We keep getting asked for the same machine by small block yards: a palletizing robot arm that picks aerated concrete blocks off a belt and stacks them. Each one goes to a single customer, set up for their hall, and I expect about 50 a year. I want the arm, the stand it bolts to and the gripper as one package. The blocks are 600 x 350 x 100 mm, about 13 kg, carried standing on the long edge. The same gripper must also fetch an empty 1,200 x 1,000 pallet to EN 13698-2.

The arm is rated 210 kg at the flange, gripper included, at 2,700 mm from its turning axis to the wrist centre. That load may sit 240 mm out from the flange and 270 mm off its axis, because customers will hang other tools on it later. So the flange is ISO 9409-1-125-11-M10. It has to set blocks down anywhere from the floor to 1.5 m up, 1.9 m out, with no dead sector around it, and tilt the gripper 20 degrees for sloping belts. A loaded quarter turn at full reach should take no more than 2 seconds, and it should come back to the same spot within 0.5 mm. Keep it within 1.4 x 1.25 m on the floor and under 2 tonnes all in. The halls are dusty and run from 5 to 45 °C, so IP65 for the arm. If air or power fails, nothing may drop.

The control cabinet comes from our controls partner. You get 400 V three-phase, 24 V and 6 bar air, wired to EN 60204-1. We have a general machine shop with turning, milling, gear cutting, plate work, welding and printing. Foundries, forges, moulders, heat treaters, platers and the usual catalogue suppliers are all within reach.

# The design

## What the load does to each axis

The rated load hangs 270 mm off the flange axis. With the arm stretched and the flange down, it is 2.62 m from the shoulder (A2). That alone is 210 × 9.81 × 2.62 = 5.4 kN m, before the arm's own weight. My mass budget is 200 kg for the link arm, 165 kg for the forearm with its motors and 70 kg for the wrist.

- **Slewing bearing, at rest:** 9.81 × (210 × 2.97 + 70 × 2.7 + 165 × 1.75 + 200 × 0.9) = 12.6 kN m of tilt.
- **Elbow (A3):** 9.81 × (210 × 1.47 + 70 × 1.2 + 165 × 0.25) = 4.26 kN m, or 4.79 kN m with the load's centre straight out.
- **Wrist (A4, A5):** the load's centre is √(455² + 270²) = 529 mm from the wrist centre, so 1.09 kN m. I estimate 1.12 kN m with the hand's own weight.
- **Flange (A6):** 210 × 9.81 × 0.27 = 556 N m.

## Choosing the arm's layout

| Choice | Taken | Alternative | Why it loses |
|---|---|---|---|
| Keeping the hand level | six driven axes | parallel rods | rods hold the hand level but can't tilt it 20° |
| Carrying the arm's weight | oil cylinder with gas accumulators | steel spring | the same pull stores ½ × 29.8 kN × 0.93 m = 13.9 kJ, about 70 kg of wire at 700 MPa |
| Wrist motors | two behind the elbow, one inside the forearm | all three at the nose | three 120 mm square motors don't fit side by side in a 244 mm nose |
| Shafts to the wrist | 32 × 2 tube | solid 20 mm bar | whirl speed falls from an estimated 6,600 to 3,100 rpm; they run at up to 4,400 |
| Forearm | aluminium | iron | 2.6 times the weight for the same walls, on an axis with nothing to spare |

The links are 1,154 mm and 1,200 mm, with the shoulder 350 mm ahead of the slewing axis. A2 stops 5° short of level, which leaves 350 + 1,154 × sin 85° + 1,200.7 = 2,700 mm to the wrist centre. A link arm of 1,150 mm would end at 2,696 mm.

## Taking the weight off the shoulder

The cylinder has a 56 mm bore and a 36 mm rod, so oil acts on 1,445 mm². At 206 bar, with the arm lowered, it pulls 29.8 kN. The crank's lever there is 207 mm, which gives 6.2 kN m. With the flange down I estimate 5.36 kN m left for A2 at its worst pose, still to be tested. Held straight out, the load adds 210 × 9.81 × 0.259 = 0.53 kN m.

A bursting disc opens at 350 bar. The 7 mm barrel wall then bears 159 MPa at its bore, which suits S355.

## Drives

Each joint has a servo motor with a spring brake and a bought cycloidal reducer. On every axis the reducer sets the limit, not the motor's rated torque.

| Axis | Held, N m | Reducer rated / peak, N m | Motor × ratio, N m | Speed, °/s |
|---|---|---|---|---|
| A1 | – | 4,400 / 11,000 | 28 × 230.8 = 6,460 | 105 |
| A2 | 5,890 (estimate) | 5,800 / 14,000 | 28 × 240 = 6,720 | 107 |
| A3 | 4,790 | 4,800 / 11,000 | 28 × 222.4 = 6,230 | 114 |
| A4, A5 | 1,115 (estimate) | 1,150 / 2,700 | 11 × 148 = 1,630 | 179, 173 |
| A6 | 556 | 600 / 1,300 | 11 × 91 = 1,000 | 242 |

A1's spur pair sits ahead of its 71:1 stage. Its 0.3 mm of tooth play at 117 mm radius therefore shrinks to 0.1 mm at full reach.

The forearm bolts to the A3 reducer with twelve M16 on a 140 mm circle. At 80 kN each, friction carries 12 × 80 × 0.15 × 0.07 = 10.1 kN m, just short of the 11 kN m peak. Two 16 mm spring pins take the rest, and a steel ring spreads the bolt load over the aluminium.

## Turning past a full circle

A fixed stop would cost the width of its own lug. I let the stop post slide 70 mm each way, so A1 turns ±185° and leaves no dead sector.

## Gripping blocks and pallets

Two air cylinders close the jaws. One runs to the end of its stroke at 6 bar and fixes the block's position. The other presses at 4 bar with 0.4 × 3,117 = 1,250 N. Holding 124 N on two faces needs a friction coefficient of only 0.05, and the pads are rubber. Piloted check valves keep the pressure if air fails. The leads of the jaws' switches pass the side plates through plastic bushes, as one of them would rub on the bare edge.

Four hook arms on two shafts swing down for the pallet. Their claws bear at least 9 mm outside the pivots, so the pallet's weight holds them shut.

## What each piece is made of

| Pieces | Material | Process | What it asks of the shape |
|---|---|---|---|
| Base, turntable, link arm, neck | ductile iron | sand cast, machined | cored rooms, draft, 4 mm stock on most machined faces |
| Forearm, swing frame, gear cover, boxes | aluminium A356 | sand cast, machined | long threads, as the alloy stays as cast |
| Gear housing, bearing plate, A5 cap, hook hubs | aluminium 6061-T6 | turned, drilled | round steps |
| Gears, pinions, spline stubs | 16MnCr5 | turned, hobbed, case-hardened | run-out for the hob |
| Most shafts and pins, adapter | C45, 42CrMo4 | turned, most fits ground | seats that rise in steps |
| Piston rod | 42CrMo4 | turned ends; track hardened, ground, chromed | one plain diameter |
| Table, clamp frame | S235 | cut, welded, then machined | fitting faces cut after welding |
| Cable clamps, lead bushes | PA12 | laser-sintered | no tooling |

At 50 a year, patterns for the big hollow castings are worthwhile and dies are not. Iron goes where stiffness counts, light alloy for most castings beyond the elbow.

## Cables through six joints

The motor and data cables rise through the hollow A1 reducer. With a loop in the base they have 1,950 mm of free length to share 185° of twist, or 95° a metre. The motor cables are rated for 360°. A conduit then runs inside the link arm, clamped behind two hand holes. The tool line runs outside, with a loop each for A1, A2, A3 and A6 and one for A4 and A5 together.

## Building and servicing it

1. Weld the table, grind its top and drill it.
2. Join turntable, A1 reducer and base, then bolt them down.
3. Add the link arm with both its reducers, then the counterbalance.
4. Fit the forearm, then the wrist built on a bench. The long shafts slide in from behind.
5. Fit the swing frame and fill the gear rooms with oil, then fit clamp and harness and zero each axis.

Each gear room has two oil plugs and each axis a zeroing gauge. The forearm's hatch reaches the inner motor's plugs.

A forklift lifts the arm by two slanted pockets through the base, 127 mm wide at the bottom and 139 mm at the top. At 112 mm their slant would leave only 88 mm for a fork 100 mm wide and 40 mm thick; these leave 105 mm. The walls between them keep a section modulus of about 3,000 cm³, so 20 kN m of tilt at work puts 7 MPa on them. Arm and gripper weigh 12 kN. With half of that on one pocket's upper edge, the 40 × 20 mm of iron above it bears 6,000 × 139 / 8 = 104 N m, or 39 MPa. Ductile iron takes over 200.

## Check against the brief

| Target | Verdict |
|---|---|
| 210 kg | to be tested; with the flange down the estimates are within every rating, A2 by 8%. Held straight out, the load leaves A4 and A5 3%, uses up A3's rating and may take A2 2% over its own. The ratings are for a whole life's running and the peaks are over twice as high, so A2 can hold that pose; the mean torque of each customer's cycle must still be checked against them |
| 2,700 mm | met with A2 at its 85° limit: 350 + 1,154 × sin 85° + 1,200.7 = 2,700 mm |
| Floor to 1.5 m at 1.9 m out | met; A5 needs 94° of its 125° |
| No dead sector | met, ±185° |
| Blocks and empty pallets | to be tested; the jaws take the block's 100 mm and the hooks the pallet's 1,000 mm |
| 20° tilt | met; with the block 1.9 m out and 1.5 m up, A5 reaches 119° of its 125° |
| Quarter turn in 2 s | to be tested; 11,000 / 3,100 kg m² would give 1.4 s if the motor peaks at 48 N m, but with the rated load hung lowest that is too fast for the cap on A4 and A5; a turn in 2 s stays under it |
| Within 0.5 mm | to be tested |
| 1.4 × 1.25 m | met, 1.27 × 1.12 m over the feet |
| Under 2 t | met on the mass budget: 1,093 + 560 + 130 = 1,783 kg |
| IP65 | to be tested |
| 5 to 45 °C | to be tested; I estimate 260 bar after a fast stroke at 55 °C, against 350. The drag of the gear oil at 5 °C must still be measured against the motors' torque |
| Nothing drops | to be tested; brakes, check valves and self-closing hooks are there for it |
| Flange standard | met: eleven M10 on a 125 mm circle, an 80 H7 pilot and a 10 H7 pin hole |
| EN 60204-1 | to be tested |

Weak spots I accept, must watch or must mend:

- At full reach, A2's peak torque plus the cylinder's pull would put over 20 kN m of tilt on the A1 bearing, which is its rating. The controller must cap A2 at 8.5 kN m there, as hot gas at 260 bar raises the cylinder's 6.2 kN m to 7.8. With 9.1 kN of weight and upward push at the shoulder, that makes 8.5 + 7.8 + 0.35 × 9.1 = 19.5 kN m. The 260 bar is an estimate, so the cap must be set again from the measured pressure. The controller must cap A4 and A5 too, at 1.6 kN m for the two torques added at right angles: the 2.7 kN m peak of each is more tilt than the output bearings of the other (2.5 kN m) and of A6 (1.6 kN m) are rated for. A quarter turn at full reach in 2 s takes 1.57 rad/s² and up to 1.57 rad/s. Speeding the load up and holding it on its circle then need up to 210 × 2.7 × 0.455 × √(1.57² + 1.57⁴) + 556 = 1,310 N m of that. In 1.4 s, at 3.55 rad/s² and 1.83 rad/s, they would need 1,815 N m, so the controller must turn such a load more slowly.
- The jaws need room beside a block: 18 mm of plate and pad, plus 60 mm of opening on one side and 26 mm on the other. Blocks can't be set down tight face to face; the gap is at least 18 + 26 = 44 mm. This stays open until the buyer says whether such stacks will do. If not, the jaws must be redrawn to grip the blocks by their ends.
- Gear flanks stay as hobbed and hardened, so they are louder and have more play than ground ones.
- Some heavy places in the castings feed through thinner walls and need watching at the foundry.
- Missed: the end stops bear the drives' peak torque, not a crash at full speed. After one they are renewed. They must be made to stop the loaded arm at full speed, on A1 ½ × 3,100 × 1.83² = 5.2 kJ plus the spin of its motor and gears; A2 and A3 are still to be worked out, and bigger buffers need room, yet must leave A1 at least ±180° and A2 its 85°.

The model that follows doesn't have these stronger end stops yet; they must be made before release.

design.py (build123d, millimetres) builds the pieces and their assembly, and ends with product, the parts list, where each made piece names the folder of its shop programs. Its other words: bodies: what moves as one, the first standing still; joins: how the copies of a body hold; joints: a tree, each at 0 in the pose drawn; loops: pins that close a linkage; couples: gears, screws, belts and cables; followers: pushed along until they touch; springs: their two ends; order: each copy with the way it comes from, and how far; show: about six seconds of the product at work; stands: false if it is held, hung or bolted down; mounted: what a wall, door or bench holds; pushed: stays until it is moved on; yearly: how many are made in a year; spec: the ratings, loads, sizes and flows of such a product; drives: what moves each axis; tools: tool points with their payload; harnesses: wires and cables with their ends, holds and runs, cut to length; tolerances: datums, sizes and fits that matter, by piece. Part 1 of 6:

FILE: design.py
"""Six-axis jointed-arm robot, 210 kg at 2,700 mm, set up for palletizing: table, arm and block clamp."""
import functools
import math
from bisect import bisect
from collections import namedtuple
from itertools import accumulate

from build123d import *


# ================================================================ kinds of size
# Machined features lie on a plane whose normal points at the spindle; depths run into the metal. A seat with fit is H7 and has a lead-in.
Seat = namedtuple("Seat", "plane d depth cored fit spots above", defaults=(0, 0, False, ((0, 0),), 0))  # round face or bore
Holes = namedtuple("Holes", "plane spots d depth kind through point", defaults=("drill", False, 140))  # drill, tap or ream
Track = namedtuple("Track", "plane path width depth above", defaults=(0, 0))  # keyway, flat or groove between two points
Round = namedtuple("Round", "outside inside corner tapers", defaults=((), 0, ()))  # turned piece: steps (diameter, up to z) from z = 0, the radius of its two outer edges, and its tapers
Taper = namedtuple("Taper", "d z face_d length")  # the edge of diameter d at z is turned to face_d, and runs out over the length
Gear = namedtuple("Gear", "module teeth z0 z1")
Key = namedtuple("Key", "width height length sunk")  # DIN 6885 A
Ring = namedtuple("Ring", "bore d width")  # bearing, seal or washer
Motor = namedtuple("Motor", "square length pilot circle screw flange shaft reach key")
Angle = namedtuple("Angle", "foot leg width thick foot_holes leg_holes")  # bent bracket
SpringPin = namedtuple("SpringPin", "wall chamfer slot")  # ISO 8752, as fitted


def facing(way, x=0, y=0, z=0, turn=0):
    """The plane through a point that looks along an axis."""
    normal = [(way[1] == axis) * (1 if way[0] == "+" else -1) for axis in "XYZ"]
    plane = Plane((x, y, z), x_dir=(0, 1, 0) if way[1] == "X" else (1, 0, 0), z_dir=normal)
    return Plane(plane.location * Rot(0, 0, turn)) if turn else plane


def polar(radius, angle, x=0, y=0):
    return x + radius * math.cos(math.radians(angle)), y + radius * math.sin(math.radians(angle))


def circle_of(d, count, start=0):
    return [polar(d / 2, start + 360 * k / count) for k in range(count)]


def corners(dx, dy, x=0, y=0):
    return [(x + i * dx / 2, y + j * dy / 2) for i, j in ((-1, -1), (1, -1), (1, 1), (-1, 1))]


def faced(plane, d, cored=0, spots=((0, 0),), stock=5):
    """A round face, machined down to its plane."""
    return Seat(plane, d, 0, cored, False, spots, stock)


def notch(plane):
    """The drilled cone whose deepest point a zeroing cartridge's feeler finds."""
    return Holes(plane, CENTRE, 6, 0.5, point=118)


def fixture_holes(plane, spots, depth, d=8):
    """A piece is screwed down through these for milling; those that stay open vent and drain it."""
    return Holes(plane, spots, d, depth, "drill", True)


CENTRE = ((0, 0),)
PITCH = {3: 0.5, 4: 0.7, 5: 0.8, 6: 1, 8: 1.25, 10: 1.5, 12: 1.75, 14: 1.5, 16: 2, 18: 1.5, 20: 1.5, 24: 3, 27: 2, 32: 1.5}
STOCK = 4  # on cast faces that are machined
LEAD_IN = 0.5
BACKLASH = 0.05  # of the module, on each gear
SLIP, TIGHT, SNUG = 0.04, 0.03, 0.012  # off the diameter of a pilot or sliding shaft; interference of a press fit; of a bearing seat, m5

# ================================================================ axes and pose
TABLE_H = 650
A2_X, A2_Z = 350, 675
LINK_L = 1154
FORE_L, FORE_DROP = 1200, 41
FLANGE_L = 215
A1, A2, A3, A6 = -4, 38, -24.5, 4  # A2 from upright, A3 from square; A4 is zero and A5 holds the flange level
A5 = 90 - A2 - A3
LIMITS = {"A1": (-185, 185), "A2": (-50, 85), "A3": (-210, 65), "A4": (-350, 350), "A5": (-125, 125), "A6": (-350, 350)}

BASE = Pos(0, 0, TABLE_H)
TURN = BASE * Rot(0, 0, A1)
LINK = TURN * Pos(A2_X, 0, A2_Z) * Rot(0, A2, 0)
FORE = LINK * Pos(0, 0, LINK_L) * Rot(0, A3, 0)
NECK = FORE * Pos(FORE_L, 0, -FORE_DROP)
HAND = NECK * Rot(0, A5 - 90, 0)
TOOL = HAND * Pos(0, 0, -FLANGE_L) * Rot(0, 0, A6)

# ================================================================ standard parts
KEY_5, KEY_6, KEY_8, KEY_10 = Key(5, 5, 12, 3), Key(6, 6, 18, 3.5), Key(8, 5, 20, 3.1), Key(10, 8, 25, 5)
WHEEL_KEY, MITRE_KEY = Key(6, 4, 14, 2.5), KEY_8._replace(length=18)
BEARINGS = {"6007": Ring(35, 62, 14), "61904": Ring(20, 37, 9), "3904": Ring(20, 37, 13), "NKIA5904": Ring(20, 37, 23), "61908": Ring(40, 62, 12), "61909": Ring(45, 68, 12),
            "61910": Ring(50, 72, 12), "GE40": Ring(40, 62, 22)}
EYE_BALL = Ring(40, 53, 28)  # the inner ring of a GE 40, ISO 12240-1
NEEDLES = Ring(20 + SLIP, 26, 16)  # HK2016
SEALS = {20: Ring(20, 32, 7), 32: Ring(32, 47, 7), 35: Ring(35, 52, 7), 50: Ring(50, 62, 5), 55: Ring(55, 72, 8), 100: Ring(100, 120, 12)}  # DIN 3760
Circlip = namedtuple("Circlip", "groove thick lug back hole gap")
CIRCLIPS = {20: Circlip(19, 1.2, 4, 2.6, 2, 3.6), 35: Circlip(33, 1.5, 5.6, 3.9, 2.5, 5), 40: Circlip(37.5, 1.75, 6, 4.4, 2.5, 5.6)}  # DIN 471
SPRING_PINS = {10: SpringPin(2, 2.2, 1.2), 16: SpringPin(3, 2.2, 2)}  # a pair of them gives to the spacing of its holes; each slot lies in the line of the torque
BIG_MOTOR = Motor(190, 320, 180, 215, 12, 18, 35, 50, KEY_10)  # IEC 60072 FF215
SMALL_MOTOR = Motor(120, 226, 110, 140, 8, 14, 20, 30, KEY_6)
MOTOR_PILOT_L = 7
BUFFER_STUD = Round([(40 - SLIP, 44), (62, 47), (40, 76)], [(13, 64), (20, 76)])  # its spigot takes the blow, and its preloaded flange the tilt
BUFFER, BUFFER_SEAT, BUFFER_BOSS = Round([(64, 29)], [(40, 29)]), (40, 44.5), 62
BUFFER_HUB = [(68, 52), (34, 72)]  # diameter and depth of the metal that the cores leave round a stud's seat and round its thread
RING_GROOVE, FACE_GROOVE = (5, 4), Ring(99.2, 106, 2)  # for a cord of 3, off the diameter and along it; for an O-ring 100 x 2.5
PLUG_M, PLUG_L = 18, 12  # DIN 908 M18x1.5
GAUGE_M, GAUGE_L, GAUGE_REACH, FEELER_GAP = 8, 8, 40, 1  # zeroing cartridge: its thread, from its seat to the notched face, and how far its spring lifts the feeler off that
HOLDER_W, HOLDER_T, HOLDER_ARM, HOLDER_TAIL = 32, 8, 70, 12  # the strip that carries a cartridge across a joint
HOLDER_SCREWS = [(-HOLDER_ARM, -9), (-HOLDER_ARM, 9)]
HOLDER_CUTS = {"gauge": Holes(facing("+Z", z=HOLDER_T), CENTRE, GAUGE_M, HOLDER_T, "tap", True), "screws": Holes(facing("+Z", z=HOLDER_T), HOLDER_SCREWS, 6.4, HOLDER_T, "drill", True)}
HATCH_SIZE, HATCH_RIM, HATCH_T, HATCH_SCREWS = (190, 128), 20, 4, [(-85, 0), (85, 0), *corners(60, 108)]  # one cover fits all three hand holes
CLAMP_PITCH = 76  # of the two screws of a harness clamp
CLAMP_SCREWS = [(-CLAMP_PITCH / 2, 0), (CLAMP_PITCH / 2, 0)]
WASHERS = {8: Ring(8.4, 16, 1.6), 10: Ring(10.5, 20, 2)}  # ISO 7089
TAPER_PLUG_M, TAPER_PLUG_L, TAPER_PLUG_SUNK = 14, 10, 2.5  # DIN 906 M14x1.5


def hatch_cuts(name, plane):
    length, width = HATCH_SIZE
    return {f"{name} face": Track(plane, [(side * (length - width) / 2, 0) for side in (-1, 1)], width + 10, 0, 5), f"{name} screws": Holes(plane, HATCH_SCREWS, 5, 12, "tap")}


# ================================================================ reducers
# Main reducers: z = 0 is the flange's face on the link that the case is bolted to, +z runs into that link.
Reducer = namedtuple("Reducer", "flange thick pilot pilot_l body body_l carrier carrier_l bore bolts screw carrier_bolts carrier_screw dowels", defaults=((),))
A1_GEARS = Reducer(480, 80, 400, 15, 422, 112, 350, 135, 152, circle_of(450, 18, 10), 16, circle_of(290, 12, 15), 16)
A2_GEARS = Reducer(380, 32, 320, 48, 334, 82, 302, 95, 60, circle_of(356, 24, 7.5), 12, circle_of(274, 12), 16)
A3_GEARS = Reducer(304, 28, 250, 44, 260, 62, 232, 75, 44, circle_of(281, 16, 11.25), 12, circle_of(140, 12, 15), 16, circle_of(194, 2, 90))
A3_DOWEL_D, A3_DOWEL_L = 16, 40
A3_CLAMP_RING = Round([(170, 12)], [(56, 12)])  # spreads the carrier bolts' load over the aluminium, and holds the input bearing's outer ring
A3_RING_CUTS = {"bolts": Holes(facing("+Z", z=12), A3_GEARS.carrier_bolts, 17, 12, "drill", True)}
CASE_RING_Z, COMPACT_RING_Z = 8, -3.2
A1_DRAIN = Plane(Rot(0, 0, 100) * facing("+X", A1_GEARS.body / 2 - 1, 0, -97).location)
A1_PINS, A2_PINS, A3_PINS, A4_PINS, A6_PINS = 71, 68, 60, 40, 91  # ratio of each cycloidal stage
SCALLOP_W, SCALLOP_H, SCALLOP_DEPTH = 40, 36, 28  # between the bolts of the A1 case
A1_WHEEL, A1_PINION = Gear(3, 78, 14, 38), Gear(3, 24, 0, 28)
A2_PINION, A2_PLANET = Gear(2, 17, 104, 126), Gear(2, 60, 28, 46)
A3_PINION, A3_PLANET = Gear(1.5, 17, 259, 279), Gear(1.5, 63, 26, 42)
CRANK_D, CRANK_L, BALL_R, CARRIER_THREAD = 36, 50, 6, 30
A1_HOLLOW, A1_SLEEVE_L = 104, 50
# Wrist reducers: z = 0 is the flange's back, +z runs to the output.
Compact = namedtuple("Compact", "back thick body_l face hub bore hub_end")
WRIST_GEARS, HAND_GEARS = Compact(20, 18, 44, 54, 70, 52, 35), Compact(16, 14, 22, 28, 44, 20, 16)
COMPACT_FLANGE, COMPACT_CIRCLE, COMPACT_PILOT, COMPACT_BODY, COMPACT_CARRIER, CARRIER_SEAT = 204, 188, 156, 170, 140, 14
COMPACT_BOLTS, CARRIER_BOLTS, FLANGE_BOLTS = circle_of(COMPACT_CIRCLE, 12), circle_of(120, 12, 15), circle_of(100, 12, 15)

# ================================================================ table
TABLE_L, TABLE_W, TABLE_PLATE, TABLE_T = 1130, 980, 30, 29.5  # the plate as cut, and ground flat after welding
TUBE, TUBE_WALL, TUBE_R = 140, 6, 12
FOOT, FOOT_T, ANCHOR_D, ANCHOR_PITCH = 280, 20, 22, 220
LEG_L = TABLE_H - TABLE_T - FOOT_T
LEGS = corners(TABLE_L - TUBE, TABLE_W - TUBE)
LOW_RAIL_Z = 200
CROSS_RAIL_X = 150

# ================================================================ base
BASE_TOP, DECK_Z, FOOT_H = 250, 212, 28
BASE_SKIRT = [(0, -STOCK), (388, -STOCK), (386, 22, 6), (366, 24, 8), (338, 118, 400), (292, 222, 60), (218, 238, 8), (214, BASE_TOP + STOCK), (0, BASE_TOP + STOCK)]
BASE_ROOM = [(0, -45), (350, -45), (356, -STOCK), (322, 114, 400), (282, 206, 40), (250, DECK_Z - STOCK, 20), (48, DECK_Z - STOCK, 8), (46, 290), (0, 290)]
BASE_BOLTS = corners(750, 530) + corners(530, 750)  # eight M24, 830 over the feet
BASE_PINS, PIN_SHANK = [(-322, -322), (322, 322)], 10
LOCATING_PIN = Round([(14 - SLIP, PIN_SHANK), (20 - SLIP, 28)], [(6.6, 28)])
FOOT_R, BASE_WASHER = 40, Ring(25, 44, 4)
FORK_SLOT = [(150, 116), (277, 116), (243, 196), (104, 196)]  # a fork of 100 x 40 slides in
FORK_FRAME = [(26, 364, 57, 15), (120, 336, 67, 23), (206, 297, 77, 31)]  # height, radius, and the two angles of the raised band
TOWER_R, TOWER_IN, TOWER_HALF, TOWER_TOP = 378, 338, 30, 320
STOP_X, STOP_GROOVE_W, STOP_GROOVE_H, STOP_SHOE_L, STOP_TRAVEL = -288, 40, 20, 64, 70  # the trailing stop
STOP_ENDS = [(STOP_X, side * (STOP_TRAVEL + (STOP_SHOE_L + STOP_GROOVE_W) / 2)) for side in (-1, 1)]
BOX_PAD_X, BOX_Z = -392, 85  # low, so that the harness passes under the rear fork pocket
BOX_L, BOX_W, BOX_H, BOX_WALL, LID_T = 220, 148, 80, 6, 4
BOX_FEET, LID_SCREWS = corners(130, 100), corners(198, 126)
CABLE_WINDOW = 90
ENTRY_FLANGE, ENTRY_L, ENTRY_SCREWS, BOND_AT = (124, 100, 4), 24, [(-54, 0), (54, 0)], (-84, 0)  # the harness is clamped and earthed at the window
BASE_CUTS = {
    "sole": faced(facing("-Z"), 1010, 690),
    "pins": Holes(facing("-Z"), [(x, -y) for x, y in BASE_PINS], 20, FOOT_H + 2, "ream", True),
    "deck": faced(facing("-Z", z=DECK_Z), 330, 80, stock=6),
    "top": faced(facing("+Z", z=BASE_TOP), 440, 80),
    "carrier seat": Seat(facing("+Z", z=BASE_TOP), A1_GEARS.carrier, 5, 80, True),
    "tube seat": Seat(facing("+Z", z=BASE_TOP - 5), 112, 6, 80, True),
    "carrier bolts": Holes(facing("+Z", z=BASE_TOP - 5), A1_GEARS.carrier_bolts, 17.5, BASE_TOP - 5 - DECK_Z, "drill", True),
    "tower top": Track(facing("+Z", z=TOWER_TOP), [(-334, -170), (-334, 170)], 96, 0, 5),
    "cover screws": Holes(facing("+Z", z=TOWER_TOP), [polar(358, 180 + a) for a in (-25, -9, 9, 25)], 10, 23, "tap"),
    "stop groove": Track(facing("+Z", z=BASE_TOP), STOP_ENDS, STOP_GROOVE_W, STOP_GROOVE_H, 1),
    "bolt faces": faced(facing("+Z", z=FOOT_H), 50, spots=BASE_BOLTS),
}
BASE_DRILLED = {
    "bolts": Holes(facing("+Z", z=FOOT_H), BASE_BOLTS, 25, FOOT_H, "drill", True),
    "box screws": Holes(facing("-X", BOX_PAD_X, 0, BOX_Z), [*BOX_FEET, *ENTRY_SCREWS, BOND_AT], 6, 12, "tap"),
}
BASE_FIXTURE = {"Z": fixture_holes(facing("+Z", z=240), circle_of(510, 4, 45), 40)}

# ================================================================ turntable
RING_Z, TURN_DECK = 380, 470
TURN_DISH = [(0, RING_Z - STOCK), (240, RING_Z - STOCK), (241, 425, 30), (222, TURN_DECK - 4, 25), (0, TURN_DECK + 3)]
GEAR_ROOM = [(0, 330), (196, 330), (196, 451, 6), (54, 451, 4), (54, 500), (0, 500)]
# rows: x, lowest and highest z, least and most -y, fullness, -y of the widest line
SPINE = [(-522, 573, 717, 118, 200, 4), (-440, 556, 716, 112, 200, 4), (-340, 486, 702, 100, 190, 4.5), (-240, 424, 694, 86, 178, 5), (-120, 400, 708, 74, 166, 5),
         (0, 398, 742, 66, 154, 5), (100, 398, 800, 22, 126, 5), (180, 402, 848, -28, 90, 5), (260, 424, 876, -50, 68, 6), (350, 452, 886, -54, 64, 6), (566, 460, 886, -54, 64, 6)]
SKIRT = [(40, 392, 460, -205, 205, 4, 0), (150, 388, 492, -176, 176, 3.5, 0), (250, 394, 520, -118, 118, 3, 0), (350, 432, 540, -78, 78, 3, 0), (470, 500, 570, -40, 40, 2.5, 0)]
SPINE_WALL = 14
SPINE_WINDOW = [(-322, 632, 18), (-70, 644, 30), (-70, 536, 30), (-262, 556, 60)]
SPINE_RIB = [(520, 70, 96, 100, 134), (600, 50, 118, 90, 158), (660, 30, 124, 85, 172), (720, 84, 132, 80, 150), (790, 130, 164, 50, 104)]  # z, x, -y
CHEEK_Y, CUP_Y = -75, -35
CHEEK_RELIEF_D, CHEEK_RELIEF_H = 394, 90  # room for the A2 reducer; the walls of spine and skirt run round it into the cheek
CHEEK = [(0, -CHEEK_Y + STOCK), (190, -CHEEK_Y + STOCK, 5), (203, 0), (190, -70, 8), (0, -70)]
CHEEK_CUP = [(0, -110), (178, -110), (170, -CUP_Y - STOCK, 10), (31, -CUP_Y - STOCK), (29, 120), (0, 120)]
A1_MOTOR_ANGLE = 105
A1_MOTOR_AT = polar(A1_WHEEL.module * (A1_WHEEL.teeth + A1_PINION.teeth) / 2, A1_MOTOR_ANGLE)
PIVOT_X, PIVOT_Z, BALANCER_Y = -450, 645, -270
PIVOT_FACE = -236
A2_STOP_R, A2_LUG_ANGLE, BUFFER_Y = 230, 78, -140  # the end stops
A2_BUFFER_ANGLES, A2_BUTTRESS_ANGLES = ([A2_LUG_ANGLE - limit + side * beyond for limit, side in zip(LIMITS["A2"], (1, -1))] for beyond in (15, 21))
A2_BUFFERS = [polar(A2_STOP_R, angle) for angle in A2_BUFFER_ANGLES]
A2_BUTTRESS = [(-3 - BUFFER_Y, 229, 120, 70), (0, 214, 134, 64), (-50, 196, 90, 28)]  # behind each buffer; rows: -y, radius, length, width
A2_POST_R, A2_POST_Y = 212, -126  # the post under the zeroing cartridge's holder, which the stop lug passes over
A2_POST = [(STOCK - A2_POST_Y, A2_POST_R, 38, 24), (0, 206, 56, 48), (-40, 190, 40, 20)]
A2_GAUGE_R = A2_POST_R + HOLDER_ARM
A2_HOLDER = facing("-Y", A2_X, A2_POST_Y, A2_Z + A2_GAUGE_R, 90)
SPINE_HOLES = [(x, 606) for x in range(-390, -340, 22)]
CONVERTER_AT = (-385, -88, 636)
TURN_CLAMP = (-135, 0, TURN_DECK + 190)  # high, so that the harness stands free on the A1 axis and clear of the liner
CONDUIT_PAD = (-44, -244, 402)
A1_FILLER = facing("+Z", -168, 52, TURN_DECK - 2)
A2_LEAK_WAY = [polar(r, 285) for r in (86, 160)]  # oil that passes the A2 seal runs out under the reducer, where it is seen, and not into the motor
TURNTABLE_CUTS = {
    "ring": faced(facing("-Z", z=RING_Z), 490, 380),
    "case seat": Seat(facing("-Z", z=RING_Z), A1_GEARS.pilot, 17, 390, True),
    "case bolts": Holes(facing("-Z", z=RING_Z), A1_GEARS.bolts, 16, 34, "tap"),
    "seal seat": Seat(facing("-Z", z=451), SEALS[100].d, 13, 104, True, above=1),
    "A1 motor pad": faced(facing("+Z", *A1_MOTOR_AT, TURN_DECK), 256, 70, stock=8),
    "A1 motor seat": Seat(facing("+Z", *A1_MOTOR_AT, TURN_DECK), BIG_MOTOR.pilot, 8, 0, True),
    "pinion way": Seat(facing("+Z", *A1_MOTOR_AT, TURN_DECK - 8), 84, 14),
    "A1 motor screws": Holes(facing("+Z", *A1_MOTOR_AT, TURN_DECK), circle_of(BIG_MOTOR.circle, 4, A1_MOTOR_ANGLE + 45), 12, 24, "tap"),
    "bracket pad": faced(facing("+Z", TURN_CLAMP[0], TURN_CLAMP[1] - 20, TURN_DECK), 76, stock=8),
    "bracket screws": Holes(facing("+Z", TURN_CLAMP[0], TURN_CLAMP[1] - 14, TURN_DECK), [(-18, 0), (18, 0)], 8, 12, "tap"),
    "filler face": faced(A1_FILLER, 30, stock=6),
    "filler": Holes(A1_FILLER, CENTRE, PLUG_M, 17, "tap", True),
    "cheek": faced(facing("-Y", A2_X, CHEEK_Y, A2_Z), 392, 50),
    "carrier seat": Seat(facing("-Y", A2_X, CHEEK_Y, A2_Z), A2_GEARS.carrier, 5, 50, True),
    "A2 seal seat": Seat(facing("-Y", A2_X, CHEEK_Y + 5, A2_Z), SEALS[55].d, 9, 56, True),
    "leak groove": Track(facing("-Y", A2_X, CHEEK_Y + 5, A2_Z), A2_LEAK_WAY, 12, 2, 5),
    "carrier bolts": Holes(facing("-Y", A2_X, CHEEK_Y + 5, A2_Z), A2_GEARS.carrier_bolts, 17.5, CUP_Y - CHEEK_Y - 5 + STOCK, "drill", True),
    "buffer faces": faced(facing("-Y", A2_X, BUFFER_Y, A2_Z), BUFFER_BOSS + 10, spots=A2_BUFFERS),
    "holder seat": faced(A2_HOLDER, 48, spots=[(-HOLDER_ARM, 0)]),
    "holder screws": Holes(A2_HOLDER, HOLDER_SCREWS, 6, 14, "tap"),
    "buffer seats": Seat(facing("-Y", A2_X, BUFFER_Y, A2_Z), *BUFFER_SEAT, 0, True, A2_BUFFERS),
    "buffer screws": Holes(facing("-Y", A2_X, BUFFER_Y + BUFFER_SEAT[1], A2_Z), A2_BUFFERS, 12, 32, "tap"),
    "pivot face": faced(facing("-Y", PIVOT_X, PIVOT_FACE, PIVOT_Z), 110),
    "pivot seat": Seat(facing("-Y", PIVOT_X, PIVOT_FACE, PIVOT_Z), 50, 42, 0, True),
    "pivot screw": Holes(facing("-Y", PIVOT_X, PIVOT_FACE + 42, PIVOT_Z), CENTRE, 16, 30, "tap"),
    "conduit pad": Track(facing("-Y", *CONDUIT_PAD), [(-50, 0), (50, 0)], 46, 0, 5),
    "conduit screws": Holes(facing("-Y", *CONDUIT_PAD), [(-26, 0), (26, 0)], 10, 16, "tap"),
    "cup": faced(facing("+Y", A2_X, CUP_Y, A2_Z), 310, 50),
    "A2 motor seat": Seat(facing("+Y", A2_X, CUP_Y, A2_Z), BIG_MOTOR.pilot, 8, 50, True),
    "A2 motor screws": Holes(facing("+Y", A2_X, CUP_Y, A2_Z), circle_of(BIG_MOTOR.circle, 4, 45), 12, 20, "tap"),
    "box pads": faced(facing("+Y", *CONVERTER_AT), 36, spots=BOX_FEET),
    "box screws": Holes(facing("+Y", *CONVERTER_AT), BOX_FEET, 6, 12, "tap"),
}
TURNTABLE_FIXTURE = {"Y rear": fixture_holes(facing("-Y", y=-195), [(-350, 645)], 100), "Y front": fixture_holes(facing("-Y", y=-157), [(10, 690)], 100),
                     "Z rear": fixture_holes(facing("+Z", z=716), [(-400, -152)], 195), "Z front": fixture_holes(facing("+Z", z=629), [(580, -72)], 80)}
TURNTABLE_DRILLED = {"spine": Holes(facing("-Y", y=-200), SPINE_HOLES, 9, 34, "drill", True), "leak hole": Holes(TURNTABLE_CUTS["leak groove"].plane, A2_LEAK_WAY[:1], 6, 27, "drill", True)}

# ================================================================ link arm
LINK_Y, LINK_WALL, DOME_Y = -165, 13, -238
# rows: z, least and most -y, least and most x, fullness, x of the widest line
LINK_ROWS = [(-128, 186, 246, -250, 128, 3, 0), (-50, 184, 316, -270, 182, 3.5, 0), (20, 182, 342, -277, 201, 4, 0), (68, 182, 349, -256, 205, 4, 0), (124, 182, 356, -212, 200, 4, 0),
             (200, 186, 365, -184, 187, 4, 0), (320, 198, 376, -158, 163, 4, 0), (550, 215, 385, -130, 130, 4, 0), (750, 216, 376, -119, 119, 4, 0), (950, 198, 350, -126, 126, 4, 0),
             (LINK_L - 90, 186, 329, -138, 138, 4, 0), (LINK_L + 10, 184, 308, -142, 142, 4, 0)]
SHOULDER_DRUM = [(0, -LINK_Y - STOCK), (192, -LINK_Y - STOCK), (192, 204, 10), (172, 208, 6), (164, 230, 14), (0, -DOME_Y + 2)]
ELBOW_DRUM = [(0, -LINK_Y - STOCK), (154, -LINK_Y - STOCK), (154, 240, 150), (136, 318, 14), (0, 318)]
ELBOW_MOUTH = [(0, 256), (52, 256, 8), (62, 232, 6), (86, 232, 5), (90, 246, 4), (107, 248, 5), (114, 400), (0, 400)]
HOOD_ARCH = [(-300, -200), (-300, 40), (-252, -44, 56), (-176, -34, 50), (-104, 62, 200), (-20, 122, 120), (80, 128, 70), (150, 70, 70), (150, -40, 100), (90, -200)]
HOOD_LINING = [(-300, -200), (-300, 156), (-226, 156), (-152, 66, 20), (-152, 10), (-114, 74, 200), (-26, 136, 130), (86, 142, 80), (164, 76, 80), (164, -200)]
HOOD_PORT = (22, -290, 150, 84)  # x, y, width, height of the cable way into the arm
CRANK_AT = (-216, 22)  # the counterbalance pin
A2_LUG = [(170, -46), (212, -24, 20), (244, -24, 10), (244, 24, 10), (212, 24, 20), (170, 46)]  # its flanks meet the buffers squarely
EYE_SLOT_W, EYE_SLOT_R = 56, 62
CAP_Y, CAP_ANGLE, CAP_SIZE = -322, 38, (100, 66, 6)
CAP_FACE = Plane(facing("-Y", CRANK_AT[0], CAP_Y, CRANK_AT[1]).location * Rot(0, 0, CAP_ANGLE))
CAP_SCREWS, PIN_SCREWS = corners(56, 36), [(-10, 0), (10, 0)]
ELBOW_SLOPE = [(-345, LINK_L - 120), (-262, LINK_L + 162), (-345, LINK_L + 162)]  # y, z: the head's outer face leans in
ELBOW_LUG_ANGLE, ELBOW_LUG_Y = -48, -248
ELBOW_LUG_HOLES = [(x, 163) for x in range(-24, 25, 16)]
LIFT_EYE, LIFT_EYE_Y = (-220, 204), -190
A3_STOP_R, STOP_LUG_D, A3_BUFFER_Y = 209, 40, -126
A2_NOTCH = facing("+Y", 0, A2_POST_Y - GAUGE_REACH, A2_GAUGE_R)
A3_GAUGE_R, A3_GAUGE_ANGLE, A3_GAUGE_Y, GAUGE_EAR = 170, 17.5, -185, (26, 12)
A3_GAUGE = [polar(A3_GAUGE_R, A3_GAUGE_ANGLE)]
A2_PLUGS = [(-21, 49), polar(140, -45)]  # filler and level plug; the drain is lowest at A2 = 45
A3_PLUGS = [polar(92, 150), polar(92, -60)]  # likewise, at A2 = 30
LINK_PADS = [(x, z, y) for z, y in ((545, -390), (700, -384)) for x in (-70, 70)]  # accessory pads
SADDLE_PADS = [(0, 285, -379), (-22, 950, -355)]
# Each loop of the conduit ends in a clamp inside the arm, on a pad opposite a hand hole
LINK_HATCHES = {"lower hatch": facing("+Y", 0, -194, 400), "upper hatch": facing("+Y", 0, -209, 622)}
LINK_CLAMP_PADS, LINK_CLAMP_PAD = [facing("+Y", 0, -352, hatch.origin.Z) for hatch in LINK_HATCHES.values()], (98, 42)
LINK_CUTS = {
    "shoulder": faced(facing("+Y", 0, LINK_Y), 388, 300),
    "A2 case seat": Seat(facing("+Y", 0, LINK_Y), A2_GEARS.pilot, 20, 310, True),
    "A2 case bolts": Holes(facing("+Y", 0, LINK_Y), A2_GEARS.bolts, 12, 24, "tap"),
    "elbow": faced(facing("+Y", 0, LINK_Y, LINK_L), 316, 230),
    "stop end": faced(facing("+Y", 0, A3_BUFFER_Y - 4, LINK_L - A3_STOP_R), 56),
    "A3 case seat": Seat(facing("+Y", 0, LINK_Y, LINK_L), A3_GEARS.pilot, 20, 240, True),
    "A3 case bolts": Holes(facing("+Y", 0, LINK_Y, LINK_L), A3_GEARS.bolts, 12, 25, "tap"),
    "A2 notch face": faced(A2_NOTCH, 36),
    **{key: cut for name, plane in LINK_HATCHES.items() for key, cut in hatch_cuts(name, plane).items()},
    "A3 gauge": Holes(facing("+Y", 0, A3_GAUGE_Y + GAUGE_EAR[1], LINK_L), [(x, -z) for x, z in A3_GAUGE], GAUGE_M, GAUGE_EAR[1], "tap", True),
    "cap recess": Track(CAP_FACE, [(-16, 0), (42, 0)], 76, 0, 40),
    "pin seat": Seat(CAP_FACE, 40, 104, 0, True),
    "cap screws": Holes(CAP_FACE, CAP_SCREWS, 6, 12, "tap"),
    "A2 plug faces": faced(facing("-Y", 0, DOME_Y + 8), 30, spots=A2_PLUGS, stock=10),
    "A2 plugs": Holes(facing("-Y", 0, DOME_Y + 8), A2_PLUGS, PLUG_M, 15, "tap", True),
    "A3 plug faces": faced(facing("-Y", 0, -231, LINK_L), 29, spots=A3_PLUGS, stock=24),
    "A3 plugs": Holes(facing("-Y", 0, -231, LINK_L), A3_PLUGS, PLUG_M, 20, "tap", True),
    **{f"pad {k}": faced(facing("-Y", x, y, z), 62) for k, (x, z, y) in enumerate(SADDLE_PADS, 1)},
    **{f"saddle screw {k}": Holes(facing("-Y", x, y, z), CENTRE, 5, 9, "tap") for k, (x, z, y) in enumerate(SADDLE_PADS, 1)},
}
LINK_FIXTURE = {f"pad {k}": Holes(facing("-Y", x, y, z), CENTRE, 6.8, 178, "drill", True) for k, (x, z, y) in enumerate(LINK_PADS, 1)}
LINK_DRILLED = {
    **{name: holes._replace(d=8, depth=28, kind="tap", through=False) for name, holes in LINK_FIXTURE.items()},  # through the outer wall only
    "A2 notch": notch(A2_NOTCH),
    **{f"clamp screws {k}": Holes(plane, CLAMP_SCREWS, 6, 18, "tap") for k, plane in enumerate(LINK_CLAMP_PADS, 1)},
    "elbow lug": Holes(facing("-Y", 0, ELBOW_LUG_Y - 24, LINK_L, -ELBOW_LUG_ANGLE), ELBOW_LUG_HOLES, 8, 16, point=118),
}

# ================================================================ forearm
FORE_BACK, FORE_NOSE, FORE_WALL = -193, 757, 13
FORE_Y, A3_WALL_Y, A3_MOTOR_Y = -95, -60, 124
# rows: x, lowest and highest z, least and most -y, fullness, -y of the widest line
FORE_ROWS = [(FORE_BACK + 2, -208, 150, -110, 90, 6, 0), (0, -202, 156, -116, 92, 5, 0), (200, -182, 130, -118, 108, 3.2, 0), (400, -162, 96, -118, 118, 2.3, 0),
             (560, -161, 82, -121, 121, 2, 0), (FORE_NOSE + STOCK, -163, 81, -122, 122, 2, 0)]
WRIST_D, WRIST_SPIGOT, WRIST_BOLTS = 244, 204, circle_of(222, 12, 15)
A4_PINION, A5_PINION, WRIST_WHEEL = Gear(2, 17, 108, 130), Gear(2, 17, 84, 106), Gear(2, 63, 0, 18)
SHAFT_OFFSET = A4_PINION.module * (A4_PINION.teeth + WRIST_WHEEL.teeth) / 2
SHAFTS = [(0, SHAFT_OFFSET), (0, -SHAFT_OFFSET)]  # A4 above, A5 below
A3_BUFFERS = [polar(A3_STOP_R, limit - 90 + side * 16) for limit, side in zip(LIMITS["A3"], (-1, 1))]
A3_STOP_BAR = (258, 70)  # one cast bar carries both buffers and backs each against the other
A3_NOTCH = facing("-Y", A3_GAUGE[0][0], A3_GAUGE_Y + GAUGE_REACH, A3_GAUGE[0][1])
HATCH = facing("+Y", 480, 126, -FORE_DROP)  # hand hole at the A6 motor's plugs
TOP_PADS, TOP_PAD_Z, TOP_PAD_LIP = (-168, 210), 172, 14
FORE_SADDLE = (690, -168)
ELBOW_PAD = (294, -120, 45)
FORE_GLAND, FORE_CLIP = (330, 122, -FORE_DROP), (-110, 116, -122)
FOREARM_CUTS = {
    "side": faced(facing("-Y", 0, FORE_Y), 270, 30, stock=8),
    "carrier seat": Seat(facing("-Y", 0, FORE_Y), A3_GEARS.carrier, 5, 30, True),
    "seal seat": Seat(facing("-Y", 0, FORE_Y + 5), SEALS[35].d, 8, 40, True),
    "carrier bolts": Holes(facing("-Y", 0, FORE_Y + 5), A3_GEARS.carrier_bolts, 17.5, 34, "drill", True),
    "carrier dowels": Holes(facing("-Y", 0, FORE_Y + 5), A3_GEARS.dowels, A3_DOWEL_D, A3_DOWEL_L / 2 + 1, "ream"),
    "buffer faces": faced(facing("-Y", 0, A3_BUFFER_Y), BUFFER_BOSS + 10, spots=A3_BUFFERS),
    "buffer seats": Seat(facing("-Y", 0, A3_BUFFER_Y), *BUFFER_SEAT, 0, True, A3_BUFFERS),
    "buffer screws": Holes(facing("-Y", 0, A3_BUFFER_Y + BUFFER_SEAT[1]), A3_BUFFERS, 12, 32, "tap"),
    "A3 notch face": faced(A3_NOTCH, 30),
    "bracket pad": Track(facing("-Y", *ELBOW_PAD), [(0, -30), (0, 30)], 60, 0, 5),
    "bracket screws": Holes(facing("-Y", *ELBOW_PAD), [(0, -20), (0, 20)], 8, 16, "tap"),
    "A3 motor pad": faced(facing("+Y", 0, A3_MOTOR_Y), 270, 160),
    "A3 motor seat": Seat(facing("+Y", 0, A3_MOTOR_Y), BIG_MOTOR.pilot, 30, 170, True),
    "A3 motor screws": Holes(facing("+Y", 0, A3_MOTOR_Y), circle_of(BIG_MOTOR.circle, 4, 45), 12, 20, "tap"),
    "bolt face": faced(facing("+Y", 0, A3_WALL_Y), 172, 30),
    "bearing seat": Seat(facing("+Y", 0, A3_WALL_Y), BEARINGS["6007"].d, BEARINGS["6007"].width, 40, True),
    "circlip room": Seat(facing("+Y", 0, A3_WALL_Y - BEARINGS["6007"].width), 50, 3, 40),
    "gland face": faced(facing("+Y", *FORE_GLAND), 64),
    "gland": Holes(facing("+Y", *FORE_GLAND), CENTRE, 32, 20, "tap", True),
    **hatch_cuts("hatch", HATCH),
    "clip face": faced(facing("+Y", *FORE_CLIP), 40),
    "clip screw": Holes(facing("+Y", *FORE_CLIP), CENTRE, 5, 9, "tap"),
    "back": faced(facing("-X", FORE_BACK, 0, -FORE_DROP), 168, 70, SHAFTS),
    "motor seats": Seat(facing("-X", FORE_BACK, 0, -FORE_DROP), SMALL_MOTOR.pilot, 8, 70, True, SHAFTS),
    "motor screws": Holes(facing("-X", FORE_BACK, 0, -FORE_DROP), [(x, y + v) for _, v in SHAFTS for x, y in circle_of(SMALL_MOTOR.circle, 4, 45)], 8, 18, "tap"),
    "nose": faced(facing("+X", FORE_NOSE, 0, -FORE_DROP), 260, 180),
    "wrist seat": Seat(facing("+X", FORE_NOSE, 0, -FORE_DROP), WRIST_SPIGOT, 5, 190, True),
    "wrist bolts": Holes(facing("+X", FORE_NOSE, 0, -FORE_DROP), WRIST_BOLTS, 10, 24, "tap"),
}
FORE_SIDE_HOLES = [(-150, -60, -91, 112), (110, -120, -98, 115)]  # x, z, and y of the two walls' outsides
FOREARM_FIXTURE = {"Y": fixture_holes(facing("-Y", y=-105), [hole[:2] for hole in FORE_SIDE_HOLES], 225), "X": fixture_holes(facing("-X", FORE_BACK, 0, -FORE_DROP), [(-48, 0), (48, 0)], 32)}
FOREARM_PLUGS = {  # the fixture holes are tapped and plugged, so that the room of the A6 motor and the splines is shut
    **{f"plug {k} {way}": Holes(facing(way, x, y, z), CENTRE, TAPER_PLUG_M, 18, "tap", True) for k, (x, z, *walls) in enumerate(FORE_SIDE_HOLES, 1) for way, y in zip(("-Y", "+Y"), walls)},
    "back plugs": FOREARM_FIXTURE["X"]._replace(d=TAPER_PLUG_M, depth=27, kind="tap"),
}
FOREARM_DRILLED = {
    **FOREARM_PLUGS,
    "top threads": Holes(facing("+Z", z=TOP_PAD_Z), [(x, y) for x in TOP_PADS for y in (-30, 30)], 10, 18, "tap"),
    "top saddle screw": Holes(facing("+Z", TOP_PADS[0], 0, TOP_PAD_Z), CENTRE, 5, 9, "tap"),
    "A3 notch": notch(A3_NOTCH),
    "saddle screw": Holes(facing("-Z", FORE_SADDLE[0], 0, FORE_SADDLE[1]), CENTRE, 5, 9, "tap"),
}

# ================================================================ wrist: x along the forearm, zero where A4, A5 and A6 meet
PLATE_X, HOUSING_X, A4_X = FORE_NOSE - FORE_L, -393, -284
NECK_X = A4_X + WRIST_GEARS.face  # the face that lies on the A4 carrier
NECK_SIDE, A5_Y = -56, 102  # the neck's bearing side, and the back of the A5 reducer's flange
NECK_Y = A5_Y - WRIST_GEARS.face
NECK_STEM = [(0, NECK_X - 7), (74.5, NECK_X - 7), (74.5, NECK_X + 24, 5), (58, NECK_X + 34, 14), (49, -100, 200), (48, -30), (0, -30)]
NECK_BARREL = [(0, NECK_SIDE - 3), (56, NECK_SIDE - 3), (66, -36, 14), (68, 10, 20), (74.5, 22, 6), (74.5, NECK_Y + 7), (0, NECK_Y + 7)]
NECK_BORE, NECK_ROOM, CARTRIDGE_D, CARTRIDGE_FLANGE = 79, 96, 84, 98
A4_NOTCH, A5_NOTCH = facing("+Y", -222, 84), facing("+Y", -134, 55)
NECK_CUTS = {
    "foot": faced(facing("-X", NECK_X - 4), 166, 70, stock=4),
    "A4 carrier seat": Seat(facing("-X", NECK_X - 4), COMPACT_CARRIER, 4, 70, True),
    "cartridge recess": Seat(facing("-X", NECK_X), CARTRIDGE_FLANGE + 1, 6, 70),
    "cartridge seat": Seat(facing("-X", NECK_X + 6), CARTRIDGE_D, 46, NECK_BORE - 2, True),
    "A4 carrier bolts": Holes(facing("-X", NECK_X), CARRIER_BOLTS, 10, 17.5, "tap"),
    "side": faced(facing("+Y", 0, NECK_Y + 4), 164, 86, stock=4),
    "A5 carrier seat": Seat(facing("+Y", 0, NECK_Y + 4), COMPACT_CARRIER, 4, 86, True),
    "A5 carrier bolts": Holes(facing("+Y", 0, NECK_Y), [(x, y) for x, y in CARRIER_BOLTS if x > -50], 10, 17.5, "tap"),
    "A4 notch face": faced(A4_NOTCH, 26, stock=4),
    "A5 notch face": faced(A5_NOTCH, 26, stock=4),
    "bearing side": faced(facing("-Y", 0, NECK_SIDE), 124, 50, stock=4),
    "bearing seat": Seat(facing("-Y", 0, NECK_SIDE), BEARINGS["61910"].d - SNUG, BEARINGS["61910"].width, 54, True),
    "seal seat": Seat(facing("-Y", 0, NECK_SIDE + BEARINGS["61910"].width), SEALS[50].d, SEALS[50].width, 54, True),
}
NECK_DRILLED = {"A4 notch": notch(A4_NOTCH), "A5 notch": notch(A5_NOTCH)}
# Swing frame: the flange lies toward -z.
HAND_SPUR, HAND_IDLER = Gear(2, 29, 1, 17), Gear(2, 29, 0, 16)
SPUR_STEP = HAND_SPUR.module * HAND_SPUR.teeth
A6_Z, CHEEK_FLOOR, COVER_Y, FORK_Y = -170, -92, -104, 58
BOWL_RIM = (206, -142)
BOWL = [(-143, 101, 101.5), (-126, 83, 98), (-104, 55, 94), (-80, 22, 88)]  # z and the half axes
FORK_RING = [(0, FORK_Y), (118, FORK_Y, 8), (116, A5_Y - WRIST_GEARS.thick + 3), (0, A5_Y - WRIST_GEARS.thick + 3)]
OVAL = [(0, 92), (60, 66), (86, 0), (68, -80), (52, -138), (0, -158)]  # half of the gear cover's outline
COVER_SCREWS = [(side * x, z) for x, z in ((38, 66), (70, 0), (56, -72), (38, -134)) for side in (-1, 1)]
CHEEK_ROWS = [(NECK_SIDE - 3, 7), (NECK_SIDE - 6, 2), (NECK_SIDE - 12, 0), (COVER_Y - 3, 2)]  # y, and how far the outline is drawn in
SPUR_ROOM = 65  # between the wheels' tips and the ends of the A6 case bolts' holes
SLEEVE_D = BEARINGS["61910"].bore
FLANGE_D, FLANGE_T = 160, 20
A5_GAUGE = facing("+Y", 0, A5_NOTCH.origin.Y + GAUGE_REACH, -A5_NOTCH.origin.X)
A6_HOLDER = facing("+Y", 0, FLANGE_D / 2 + GAUGE_REACH - HOLDER_T, FLANGE_T / 2 - FLANGE_L, 90)
A6_PLUGS = [(-34, 125), (34, 125)]  # A4 rolls them down to drain, up to fill and vent; the spur room's oil passes the lower sleeve's open bearings
SWING_CUTS = {
    "ring": faced(facing("+Y", 0, A5_Y - WRIST_GEARS.thick), 240, 150, stock=22),
    "A5 case seat": Seat(facing("+Y", 0, A5_Y - WRIST_GEARS.thick), COMPACT_BODY, 28, 160, True),
    "A5 case bolts": Holes(facing("+Y", 0, A5_Y - WRIST_GEARS.thick), COMPACT_BOLTS, 8, 29, "tap"),
    "plug faces": faced(facing("+Y", 0, A5_Y - WRIST_GEARS.thick), 29, spots=A6_PLUGS, stock=18),
    "oil ways": Holes(facing("+Y", 0, A5_Y - WRIST_GEARS.thick), A6_PLUGS, 10, 68, "drill", True),
    "plugs": Holes(facing("+Y", 0, A5_Y - WRIST_GEARS.thick), A6_PLUGS, PLUG_M, PLUG_L + 3, "tap"),
    "A5 gauge face": faced(A5_GAUGE, 44, stock=4),
    "A5 feeler way": Holes(A5_GAUGE, CENTRE, 6.8, 33, "drill", True),
    "A5 gauge": Holes(A5_GAUGE, CENTRE, GAUGE_M, GAUGE_L + 3, "tap"),
    "holder seat": Track(A6_HOLDER, [(-HOLDER_ARM - 6, 0), (-40, 0)], HOLDER_W + 12, 0, 4),
    "holder screws": Holes(A6_HOLDER, HOLDER_SCREWS, 6, 14, "tap"),
    "cover face": faced(facing("-Y", 0, COVER_Y, -34), 260, stock=4),
    "spur room": Track(facing("-Y", 0, COVER_Y), [(0, 0), (0, -2 * SPUR_STEP)], SPUR_ROOM, CHEEK_FLOOR - COVER_Y),
    "upper sleeve seat": Seat(facing("-Y", 0, CHEEK_FLOOR), SLEEVE_D, 35, 0, True),
    "lower sleeve seat": Seat(facing("-Y", 0, CHEEK_FLOOR, -2 * SPUR_STEP), SLEEVE_D, 72, 0, True),
    "idler pin": Holes(facing("-Y", 0, CHEEK_FLOOR, -SPUR_STEP), CENTRE, 16, 20, "ream"),
    "cover screws": Holes(facing("-Y", 0, COVER_Y), COVER_SCREWS, 6, 14, "tap"),
    "mouth": faced(facing("-Z", z=A6_Z), 216, 130, stock=4),
    "A6 case seat": Seat(facing("-Z", z=A6_Z), COMPACT_PILOT, HAND_GEARS.back + 1, 50, True),
    "A6 case bolts": Holes(facing("-Z", z=A6_Z), circle_of(COMPACT_CIRCLE, 12, 15), 8, 23, "tap"),
}
SWING_FIXTURE = {"ring": fixture_holes(facing("+Y", y=90), [polar(108, a) for a in (32, 148, 225, 315)], 34, 6), "cheek": fixture_holes(facing("-Y", y=-108), [(-52, -30), (52, -30)], 50, 6),
                 "ears": fixture_holes(facing("+Z", z=7), [(-126, 71), (126, 71)], 14, 6)}
COVER_ROWS = [(-3, 1.8), (13, 3), (19, 8), (22, 18)]  # height above the joint face, and how far the outline is drawn in
COVER_CUTS = {
    "joint face": faced(facing("-Z", 0, -34), 260, stock=4),
    "spur room": Track(facing("-Z"), [(0, 0), (0, 2 * SPUR_STEP)], SPUR_ROOM, 15),
    "screw seats": faced(facing("+Z", z=13), 12, spots=COVER_SCREWS, stock=10),
}
COVER_DRILLED = {"screws": Holes(facing("+Z", z=13), COVER_SCREWS, 6.6, 13, "drill", True)}

# ================================================================ drive train
CABLE_TUBE = Round([(111.5, 6), (A1_HOLLOW - 0.1, 14), (100, 17.4), (A1_HOLLOW - 0.1, 24), (100, 232)], [(90, 232)])
TUBE_LINER = [(41, 1), (43, -4), (44.4, -4), (45.5, -1), (45.5, -0.2), (44.8, -0.2), (44.8, 232), (53, 232), (53, 241, 2), (41, 241, 8)]  # snaps into the tube; its round lip guards the harness
LINER_SLITS = (8, 2, 34)  # count, width, length
A1_WHEEL_BLANK = Round([(150, A1_WHEEL.z0), (240, A1_WHEEL.z1)], [(116, 22), (156, A1_WHEEL.z1)])
A1_WHEEL_CUTS = {"screws": Holes(facing("+Z", z=22), circle_of(134, 6), 9, 22, "drill", True)}
A1_WHEEL_Z = 28  # above the reducer's flange face
A1_PINION_BLANK = Round([(78, A1_PINION.z1)], [(35 - TIGHT, A1_PINION.z1)])
BIG_COUPLING = Round([(55, 81)], [(35 - TIGHT, 81)])
SMALL_COUPLING = Round([(32, 46)], [(20 - TIGHT, 21), (16, 23), (20 - TIGHT, 46)], tapers=[Taper(32, 46, 29.6, -3)])  # its web stops on the end of the motor's shaft, and so places the seal's track
COUPLING_GAP, END_GAP = 9, 2  # from the motor's flange; between two shafts' ends
A2_INPUT = Round([(35, 38), (42, 44), (38, 88), (28, A2_PINION.z0), (38, A2_PINION.z1)])
A3_SPLINE = Gear(1.5, 20, 0, 30)  # the shaft's own bearing places it, and the motor slides on
A3_COUPLING = Round([(55, 75)], [(35 - TIGHT, 41), (28.5, 75)])
A3_INPUT = Round([(33, A3_SPLINE.z1), (26, 48), (34, 126), (42, 132), (35 + SNUG, 146), (33, 147.6), (35 - SLIP, 170), (30, 242), (21, A3_PINION.z0), (28.5, A3_PINION.z1)],
                 tapers=[Taper(35 - SLIP, 170, 32, -4)])
SPLINE = Gear(1, 17, 0, 22)  # involute, greased; it slides, and tilts with the shaft
SPLINE_COUPLING = Round([(32, 46)], [(20 - TIGHT, 21), (16, 46)])  # one on the motor and one on the pinion; each stops on the end of its shaft

# The long shafts are tubes, which whirl at 6,600 rpm, half as much again as their top speed. They are straightened and balanced to G 6.3 after welding
LONG_SHAFT_L, LONG_SHAFT_D, LONG_SHAFT_WALL, STUB_OUT = 892, 32, 2, 48
SHAFT_FLOAT = 0.5  # at each end, to the motor's shaft and to the pinion; it grows as the forearm warms
LONG_SHAFT = Ring(LONG_SHAFT_D - 2 * LONG_SHAFT_WALL, LONG_SHAFT_D, LONG_SHAFT_L - 2 * STUB_OUT)
SPLINE_STUB = Round([(19, SPLINE.z1), (14.4, 40), (LONG_SHAFT_D, STUB_OUT), (LONG_SHAFT.bore - SLIP, 60)], [(8, 60)])
PINION_X = PLATE_X - 27
A4_PINION_SHAFT, A5_PINION_SHAFT = (Round([(20 + SNUG, 22.7), (19, 24), (20 + SNUG, 80), (25, gear.z0), (38, gear.z1)]) for gear in (A4_PINION, A5_PINION))
A4_WHEEL_X, A5_SHAFT_X, A6_SHAFT_X = -360, -384, -413
A4_WHEEL = Round([(130, WRIST_WHEEL.z1), (60, 56), (52 - SLIP, 110)], [(42, 110)])
A5_WHEEL_BORE = 36
A5_WHEEL = Round([(130, WRIST_WHEEL.z1)], [(A5_WHEEL_BORE - TIGHT, WRIST_WHEEL.z1)])
# The seats rise in steps to the collar, so each part slides up to its own seat and stops on a shoulder. The wheels' grip closes the needle seats a little further.
A5_SHAFT = Round([(A5_WHEEL_BORE, 18), (39, 148), (40 + SNUG, 152.15), (37.5, 154), (40 + SNUG, 166), (44, 305), (45 + SNUG, 317), (51, 321), (40 + TIGHT, 341)],
                 [(NEEDLES.d - SNUG, 16), (23, 325), (NEEDLES.d - SNUG, 341)])
A6_SHAFT = Round([(20 - TIGHT - SLIP, 23.6), (19, 24.9), (20, 377.5), (14 + TIGHT, 396)])
A5_INPUT = Round([(40 + TIGHT, 28), (60, 32), (52 + TIGHT, 79)])
A6_INPUT = Round([(14 + TIGHT, 18.5), (28, 21), (20 - SLIP, 51)])
CROSS_SHAFT = Round([(14 + TIGHT, 18.5), (20 + SNUG, 79), (14 + TIGHT, 96)])
KEYWAYS = {  # key, shaft diameter, middle
    "A2 input shaft": [(KEY_10, 35, 18)], "Wrist pinion": [(KEY_6, 20, 11)],
    "A4 wheel": [(KEY_8, 52, 84)], "A5 shaft": [(WHEEL_KEY, A5_WHEEL_BORE, 9), (MITRE_KEY, 40, 331)], "A6 shaft": [(KEY_6, 20, 11), (KEY_5, 14, 387)],
    "A5 input shaft": [(MITRE_KEY, 40, 14), (KEY_8, 52, 55)], "A6 input shaft": [(KEY_5, 14, 9), (KEY_6, 20, 37)], "Cross shaft": [(KEY_5, 14, 9), (KEY_5, 14, 88)],
}
Bevel = namedtuple("Bevel", "module teeth face front back hub bore key")  # front and back from the apex
BIG_BEVEL, SMALL_BEVEL = Bevel(3, 24, 13, 35, 62, 60, 40, MITRE_KEY), Bevel(2.5, 18, 10, 17, 35, 26, 14, KEY_5)
MITRE_SHIM = Ring(40.1, 50, 1)  # DIN 988, picked in steps of 0.1 to set the mesh
SMALL_MITRE_SHIM, SLEEVE_SHIM = Ring(14.1, 26, 0.5), Ring(31, 36.9, 0.5)  # picked from 0.2 to 0.8 in steps of 0.05: one sets each small wheel's mounting distance, the other a cross shaft's end float
SMALL_BEVEL_SEAT = SMALL_BEVEL.back + SMALL_MITRE_SHIM.width
THRUST_BEARING, REAR_THRUST_BEARING = Ring(20.1, 35, 7.5), Ring(20.1, 35, 4)  # AXK2035 between two LS2035, and between two AS2035: they hold the A6 shaft in the A5 shaft both ways
SPUR_BLANK, IDLER_BLANK = Round([(26, 1), (62, 17)], [(14, 17)]), Round([(62, 16)], [(NEEDLES.d - TIGHT, 16)])
IDLER_PIN = Round([(16 + TIGHT, 19), (28, 23.9), (20, 40.1), (19, 41.4), (20, 43.5)])
CARTRIDGE = Round([(CARTRIDGE_FLANGE, 6), (CARTRIDGE_D - SLIP, 50), (77, 163)], [(62, 12.1), (56, 151), (68, 163)])
BEARING_SLEEVE = Round([(58, 4), (SLEEVE_D + 2 * TIGHT, 37), (SLEEVE_D - SNUG, 60.5)], [(37, 9.5), (32, 51.5), (37, 60.5)])  # still tight in the frame when that is hot; the neck bearing floats on its end, g5
PLATE_SCREWS = circle_of(222, 2)
BEARING_PLATE = Round([(WRIST_SPIGOT - SLIP, 3), (WRIST_D, 53), (WRIST_SPIGOT - SLIP, 56)], [(SMALL_MOTOR.pilot, 8), (36, 42), (SEALS[32].d, 56)])
PLATE_DRILLED = {"wrist bolts": Holes(facing("-Z", z=3), WRIST_BOLTS, 10.5, 50, "drill", True)}
PLATE_CUTS = {
    "rear bearings": Seat(facing("-Z"), 37, BEARINGS["3904"].width, 0, True, SHAFTS),
    "shaft ways": Seat(facing("-Z", z=BEARINGS["3904"].width), 30, 12, spots=SHAFTS),
    "motor screws": Holes(facing("-Z"), circle_of(SMALL_MOTOR.circle, 4, 45), 8, 18, "tap"),
    "screw seats": faced(facing("-Z", z=15), 12, spots=PLATE_SCREWS, stock=12),
    "screws": Holes(facing("-Z", z=15), PLATE_SCREWS, 6.6, 38, "drill", True),
    "front bearings": Seat(facing("+Z", z=56), 37, BEARINGS["NKIA5904"].width, 0, True, SHAFTS),
    "seal seats": Seat(facing("+Z", z=56 - BEARINGS["NKIA5904"].width), SEALS[20].d, 9, 0, True, SHAFTS),
}
HOUSING_L = A4_X - HOUSING_X
GEAR_HOUSING = Round([(WRIST_D, HOUSING_L)], [(WRIST_SPIGOT, 66), (140, 87), (COMPACT_PILOT, HOUSING_L)])
HOUSING_DRILLED = {
    "wrist bolts": Holes(facing("+Z", z=HOUSING_L), WRIST_BOLTS, 11, HOUSING_L, "drill", True),
    "case bolts": Holes(facing("+Z", z=HOUSING_L), COMPACT_BOLTS, 8, 19, "tap"),
    "plate screws": Holes(facing("-Z"), PLATE_SCREWS, 6, 14, "tap"),
}
A4_HOLDER = facing("+X", A4_NOTCH.origin.Y + GAUGE_REACH - HOLDER_T, 0, A4_NOTCH.origin.X - HOUSING_X, 90)
HOUSING_PLUGS = {name: facing(way, 0, side * (WRIST_D / 2 - 4), 50) for name, way, side in (("filler", "+Y", 1), ("drain", "-Y", -1))}
HOUSING_CUTS = {
    "holder seat": Track(A4_HOLDER, [(-HOLDER_ARM - HOLDER_TAIL, 0), (-50, 0)], HOLDER_W + 1, 0, 7),
    "holder screws": Holes(A4_HOLDER, HOLDER_SCREWS, 6, 14, "tap"),
    **{name + " face": faced(plane, 30) for name, plane in HOUSING_PLUGS.items()},
    **{name: Holes(plane, CENTRE, PLUG_M, 17, "tap", True) for name, plane in HOUSING_PLUGS.items()},
}
A5_CAP = Round([(COMPACT_FLANGE, 10), (170, 30), (140, 36)], [(COMPACT_PILOT, 22), (PLUG_M, 36)])  # A4 rolls its two plugs down to drain, up to fill and vent
A5_CAP_CUTS = {"screws": Holes(facing("+Z", z=10), COMPACT_BOLTS, 9, 10, "drill", True), "vent": Holes(facing("+Z", 0, -54, 36), CENTRE, PLUG_M, 14, "tap", True),
               "clip": Holes(facing("+Z", 0, 32, 36), CENTRE, 5, 9, "tap")}
TOOL_DOWEL, TOOL_BOLTS = circle_of(125, 12)[:1], circle_of(125, 12)[1:]  # ISO 9409-1-125-11-M10, with its 80 H7 pilot and its 10 H7 pin hole
TOOL_FLANGE = Round([(FLANGE_D, FLANGE_T)], [(COMPACT_CARRIER, 3), (60, 12), (80, FLANGE_T)])
FLANGE_DRILLED = {"tool bolts": Holes(facing("+Z", z=FLANGE_T), TOOL_BOLTS, 10, 17, "tap", True), "A6 notch": notch(facing("-Y", 0, -FLANGE_D / 2, FLANGE_T / 2))}
FLANGE_PILOTS = {"pilots": FLANGE_DRILLED["tool bolts"]._replace(d=8, kind="drill")}
FLANGE_CUTS = {
    "dowel": Holes(facing("+Z", z=FLANGE_T), TOOL_DOWEL, 10, 10, "ream"),
    "screw seats": faced(facing("+Z", z=11), 14, spots=FLANGE_BOLTS, stock=9),
    "screws": Holes(facing("+Z", z=11), FLANGE_BOLTS, 9, 8, "drill", True),
}

# ================================================================ A1 stop
STOP_LUG_T, STOP_LUG_HALF, STOP_NOSE_R, STOP_NOSE_Z = 20, 36, 300, 267
STOP_NOSE = Round([(50, 46)], corner=13)
STOP_TONGUE = [(212, 100), (258, 56, 30), (270, 20, 22), (STOP_NOSE_R - 8, 20)]  # half of it: as wide as the post leaves room for
LUG_BOLTS, NOTCH_BOLTS = [p for p in A1_GEARS.bolts if p[0] > 190], [p for p in A1_GEARS.bolts if p[0] < -210]
STOP_LUG_CUTS = {"bolts": Holes(facing("-Z"), LUG_BOLTS, 17, STOP_LUG_T, "drill", True)}
A1_GAUGE_R, NOTCH_PLATE_HALF = 256, 15
NOTCH_PLATE_CUTS = {"bolts": Holes(facing("-Z"), NOTCH_BOLTS, 17, STOP_LUG_T, "drill", True), "A1 notch": notch(facing("+Z", -A1_GAUGE_R, 0, STOP_LUG_T))}
STOP_POST = Round([(20 + TIGHT, 19), (36, 82), (50, 88.5), (STOP_GROOVE_W - 0.6, 108)])  # its foot runs in the base and its head in the cover
SHOE_CUTS = {"post": Holes(facing("+Z", z=STOP_GROOVE_H), CENTRE, 20, STOP_GROOVE_H, "ream", True)}
STOP_CUSHION = Round([(STOP_GROOVE_W, STOP_GROOVE_H)])
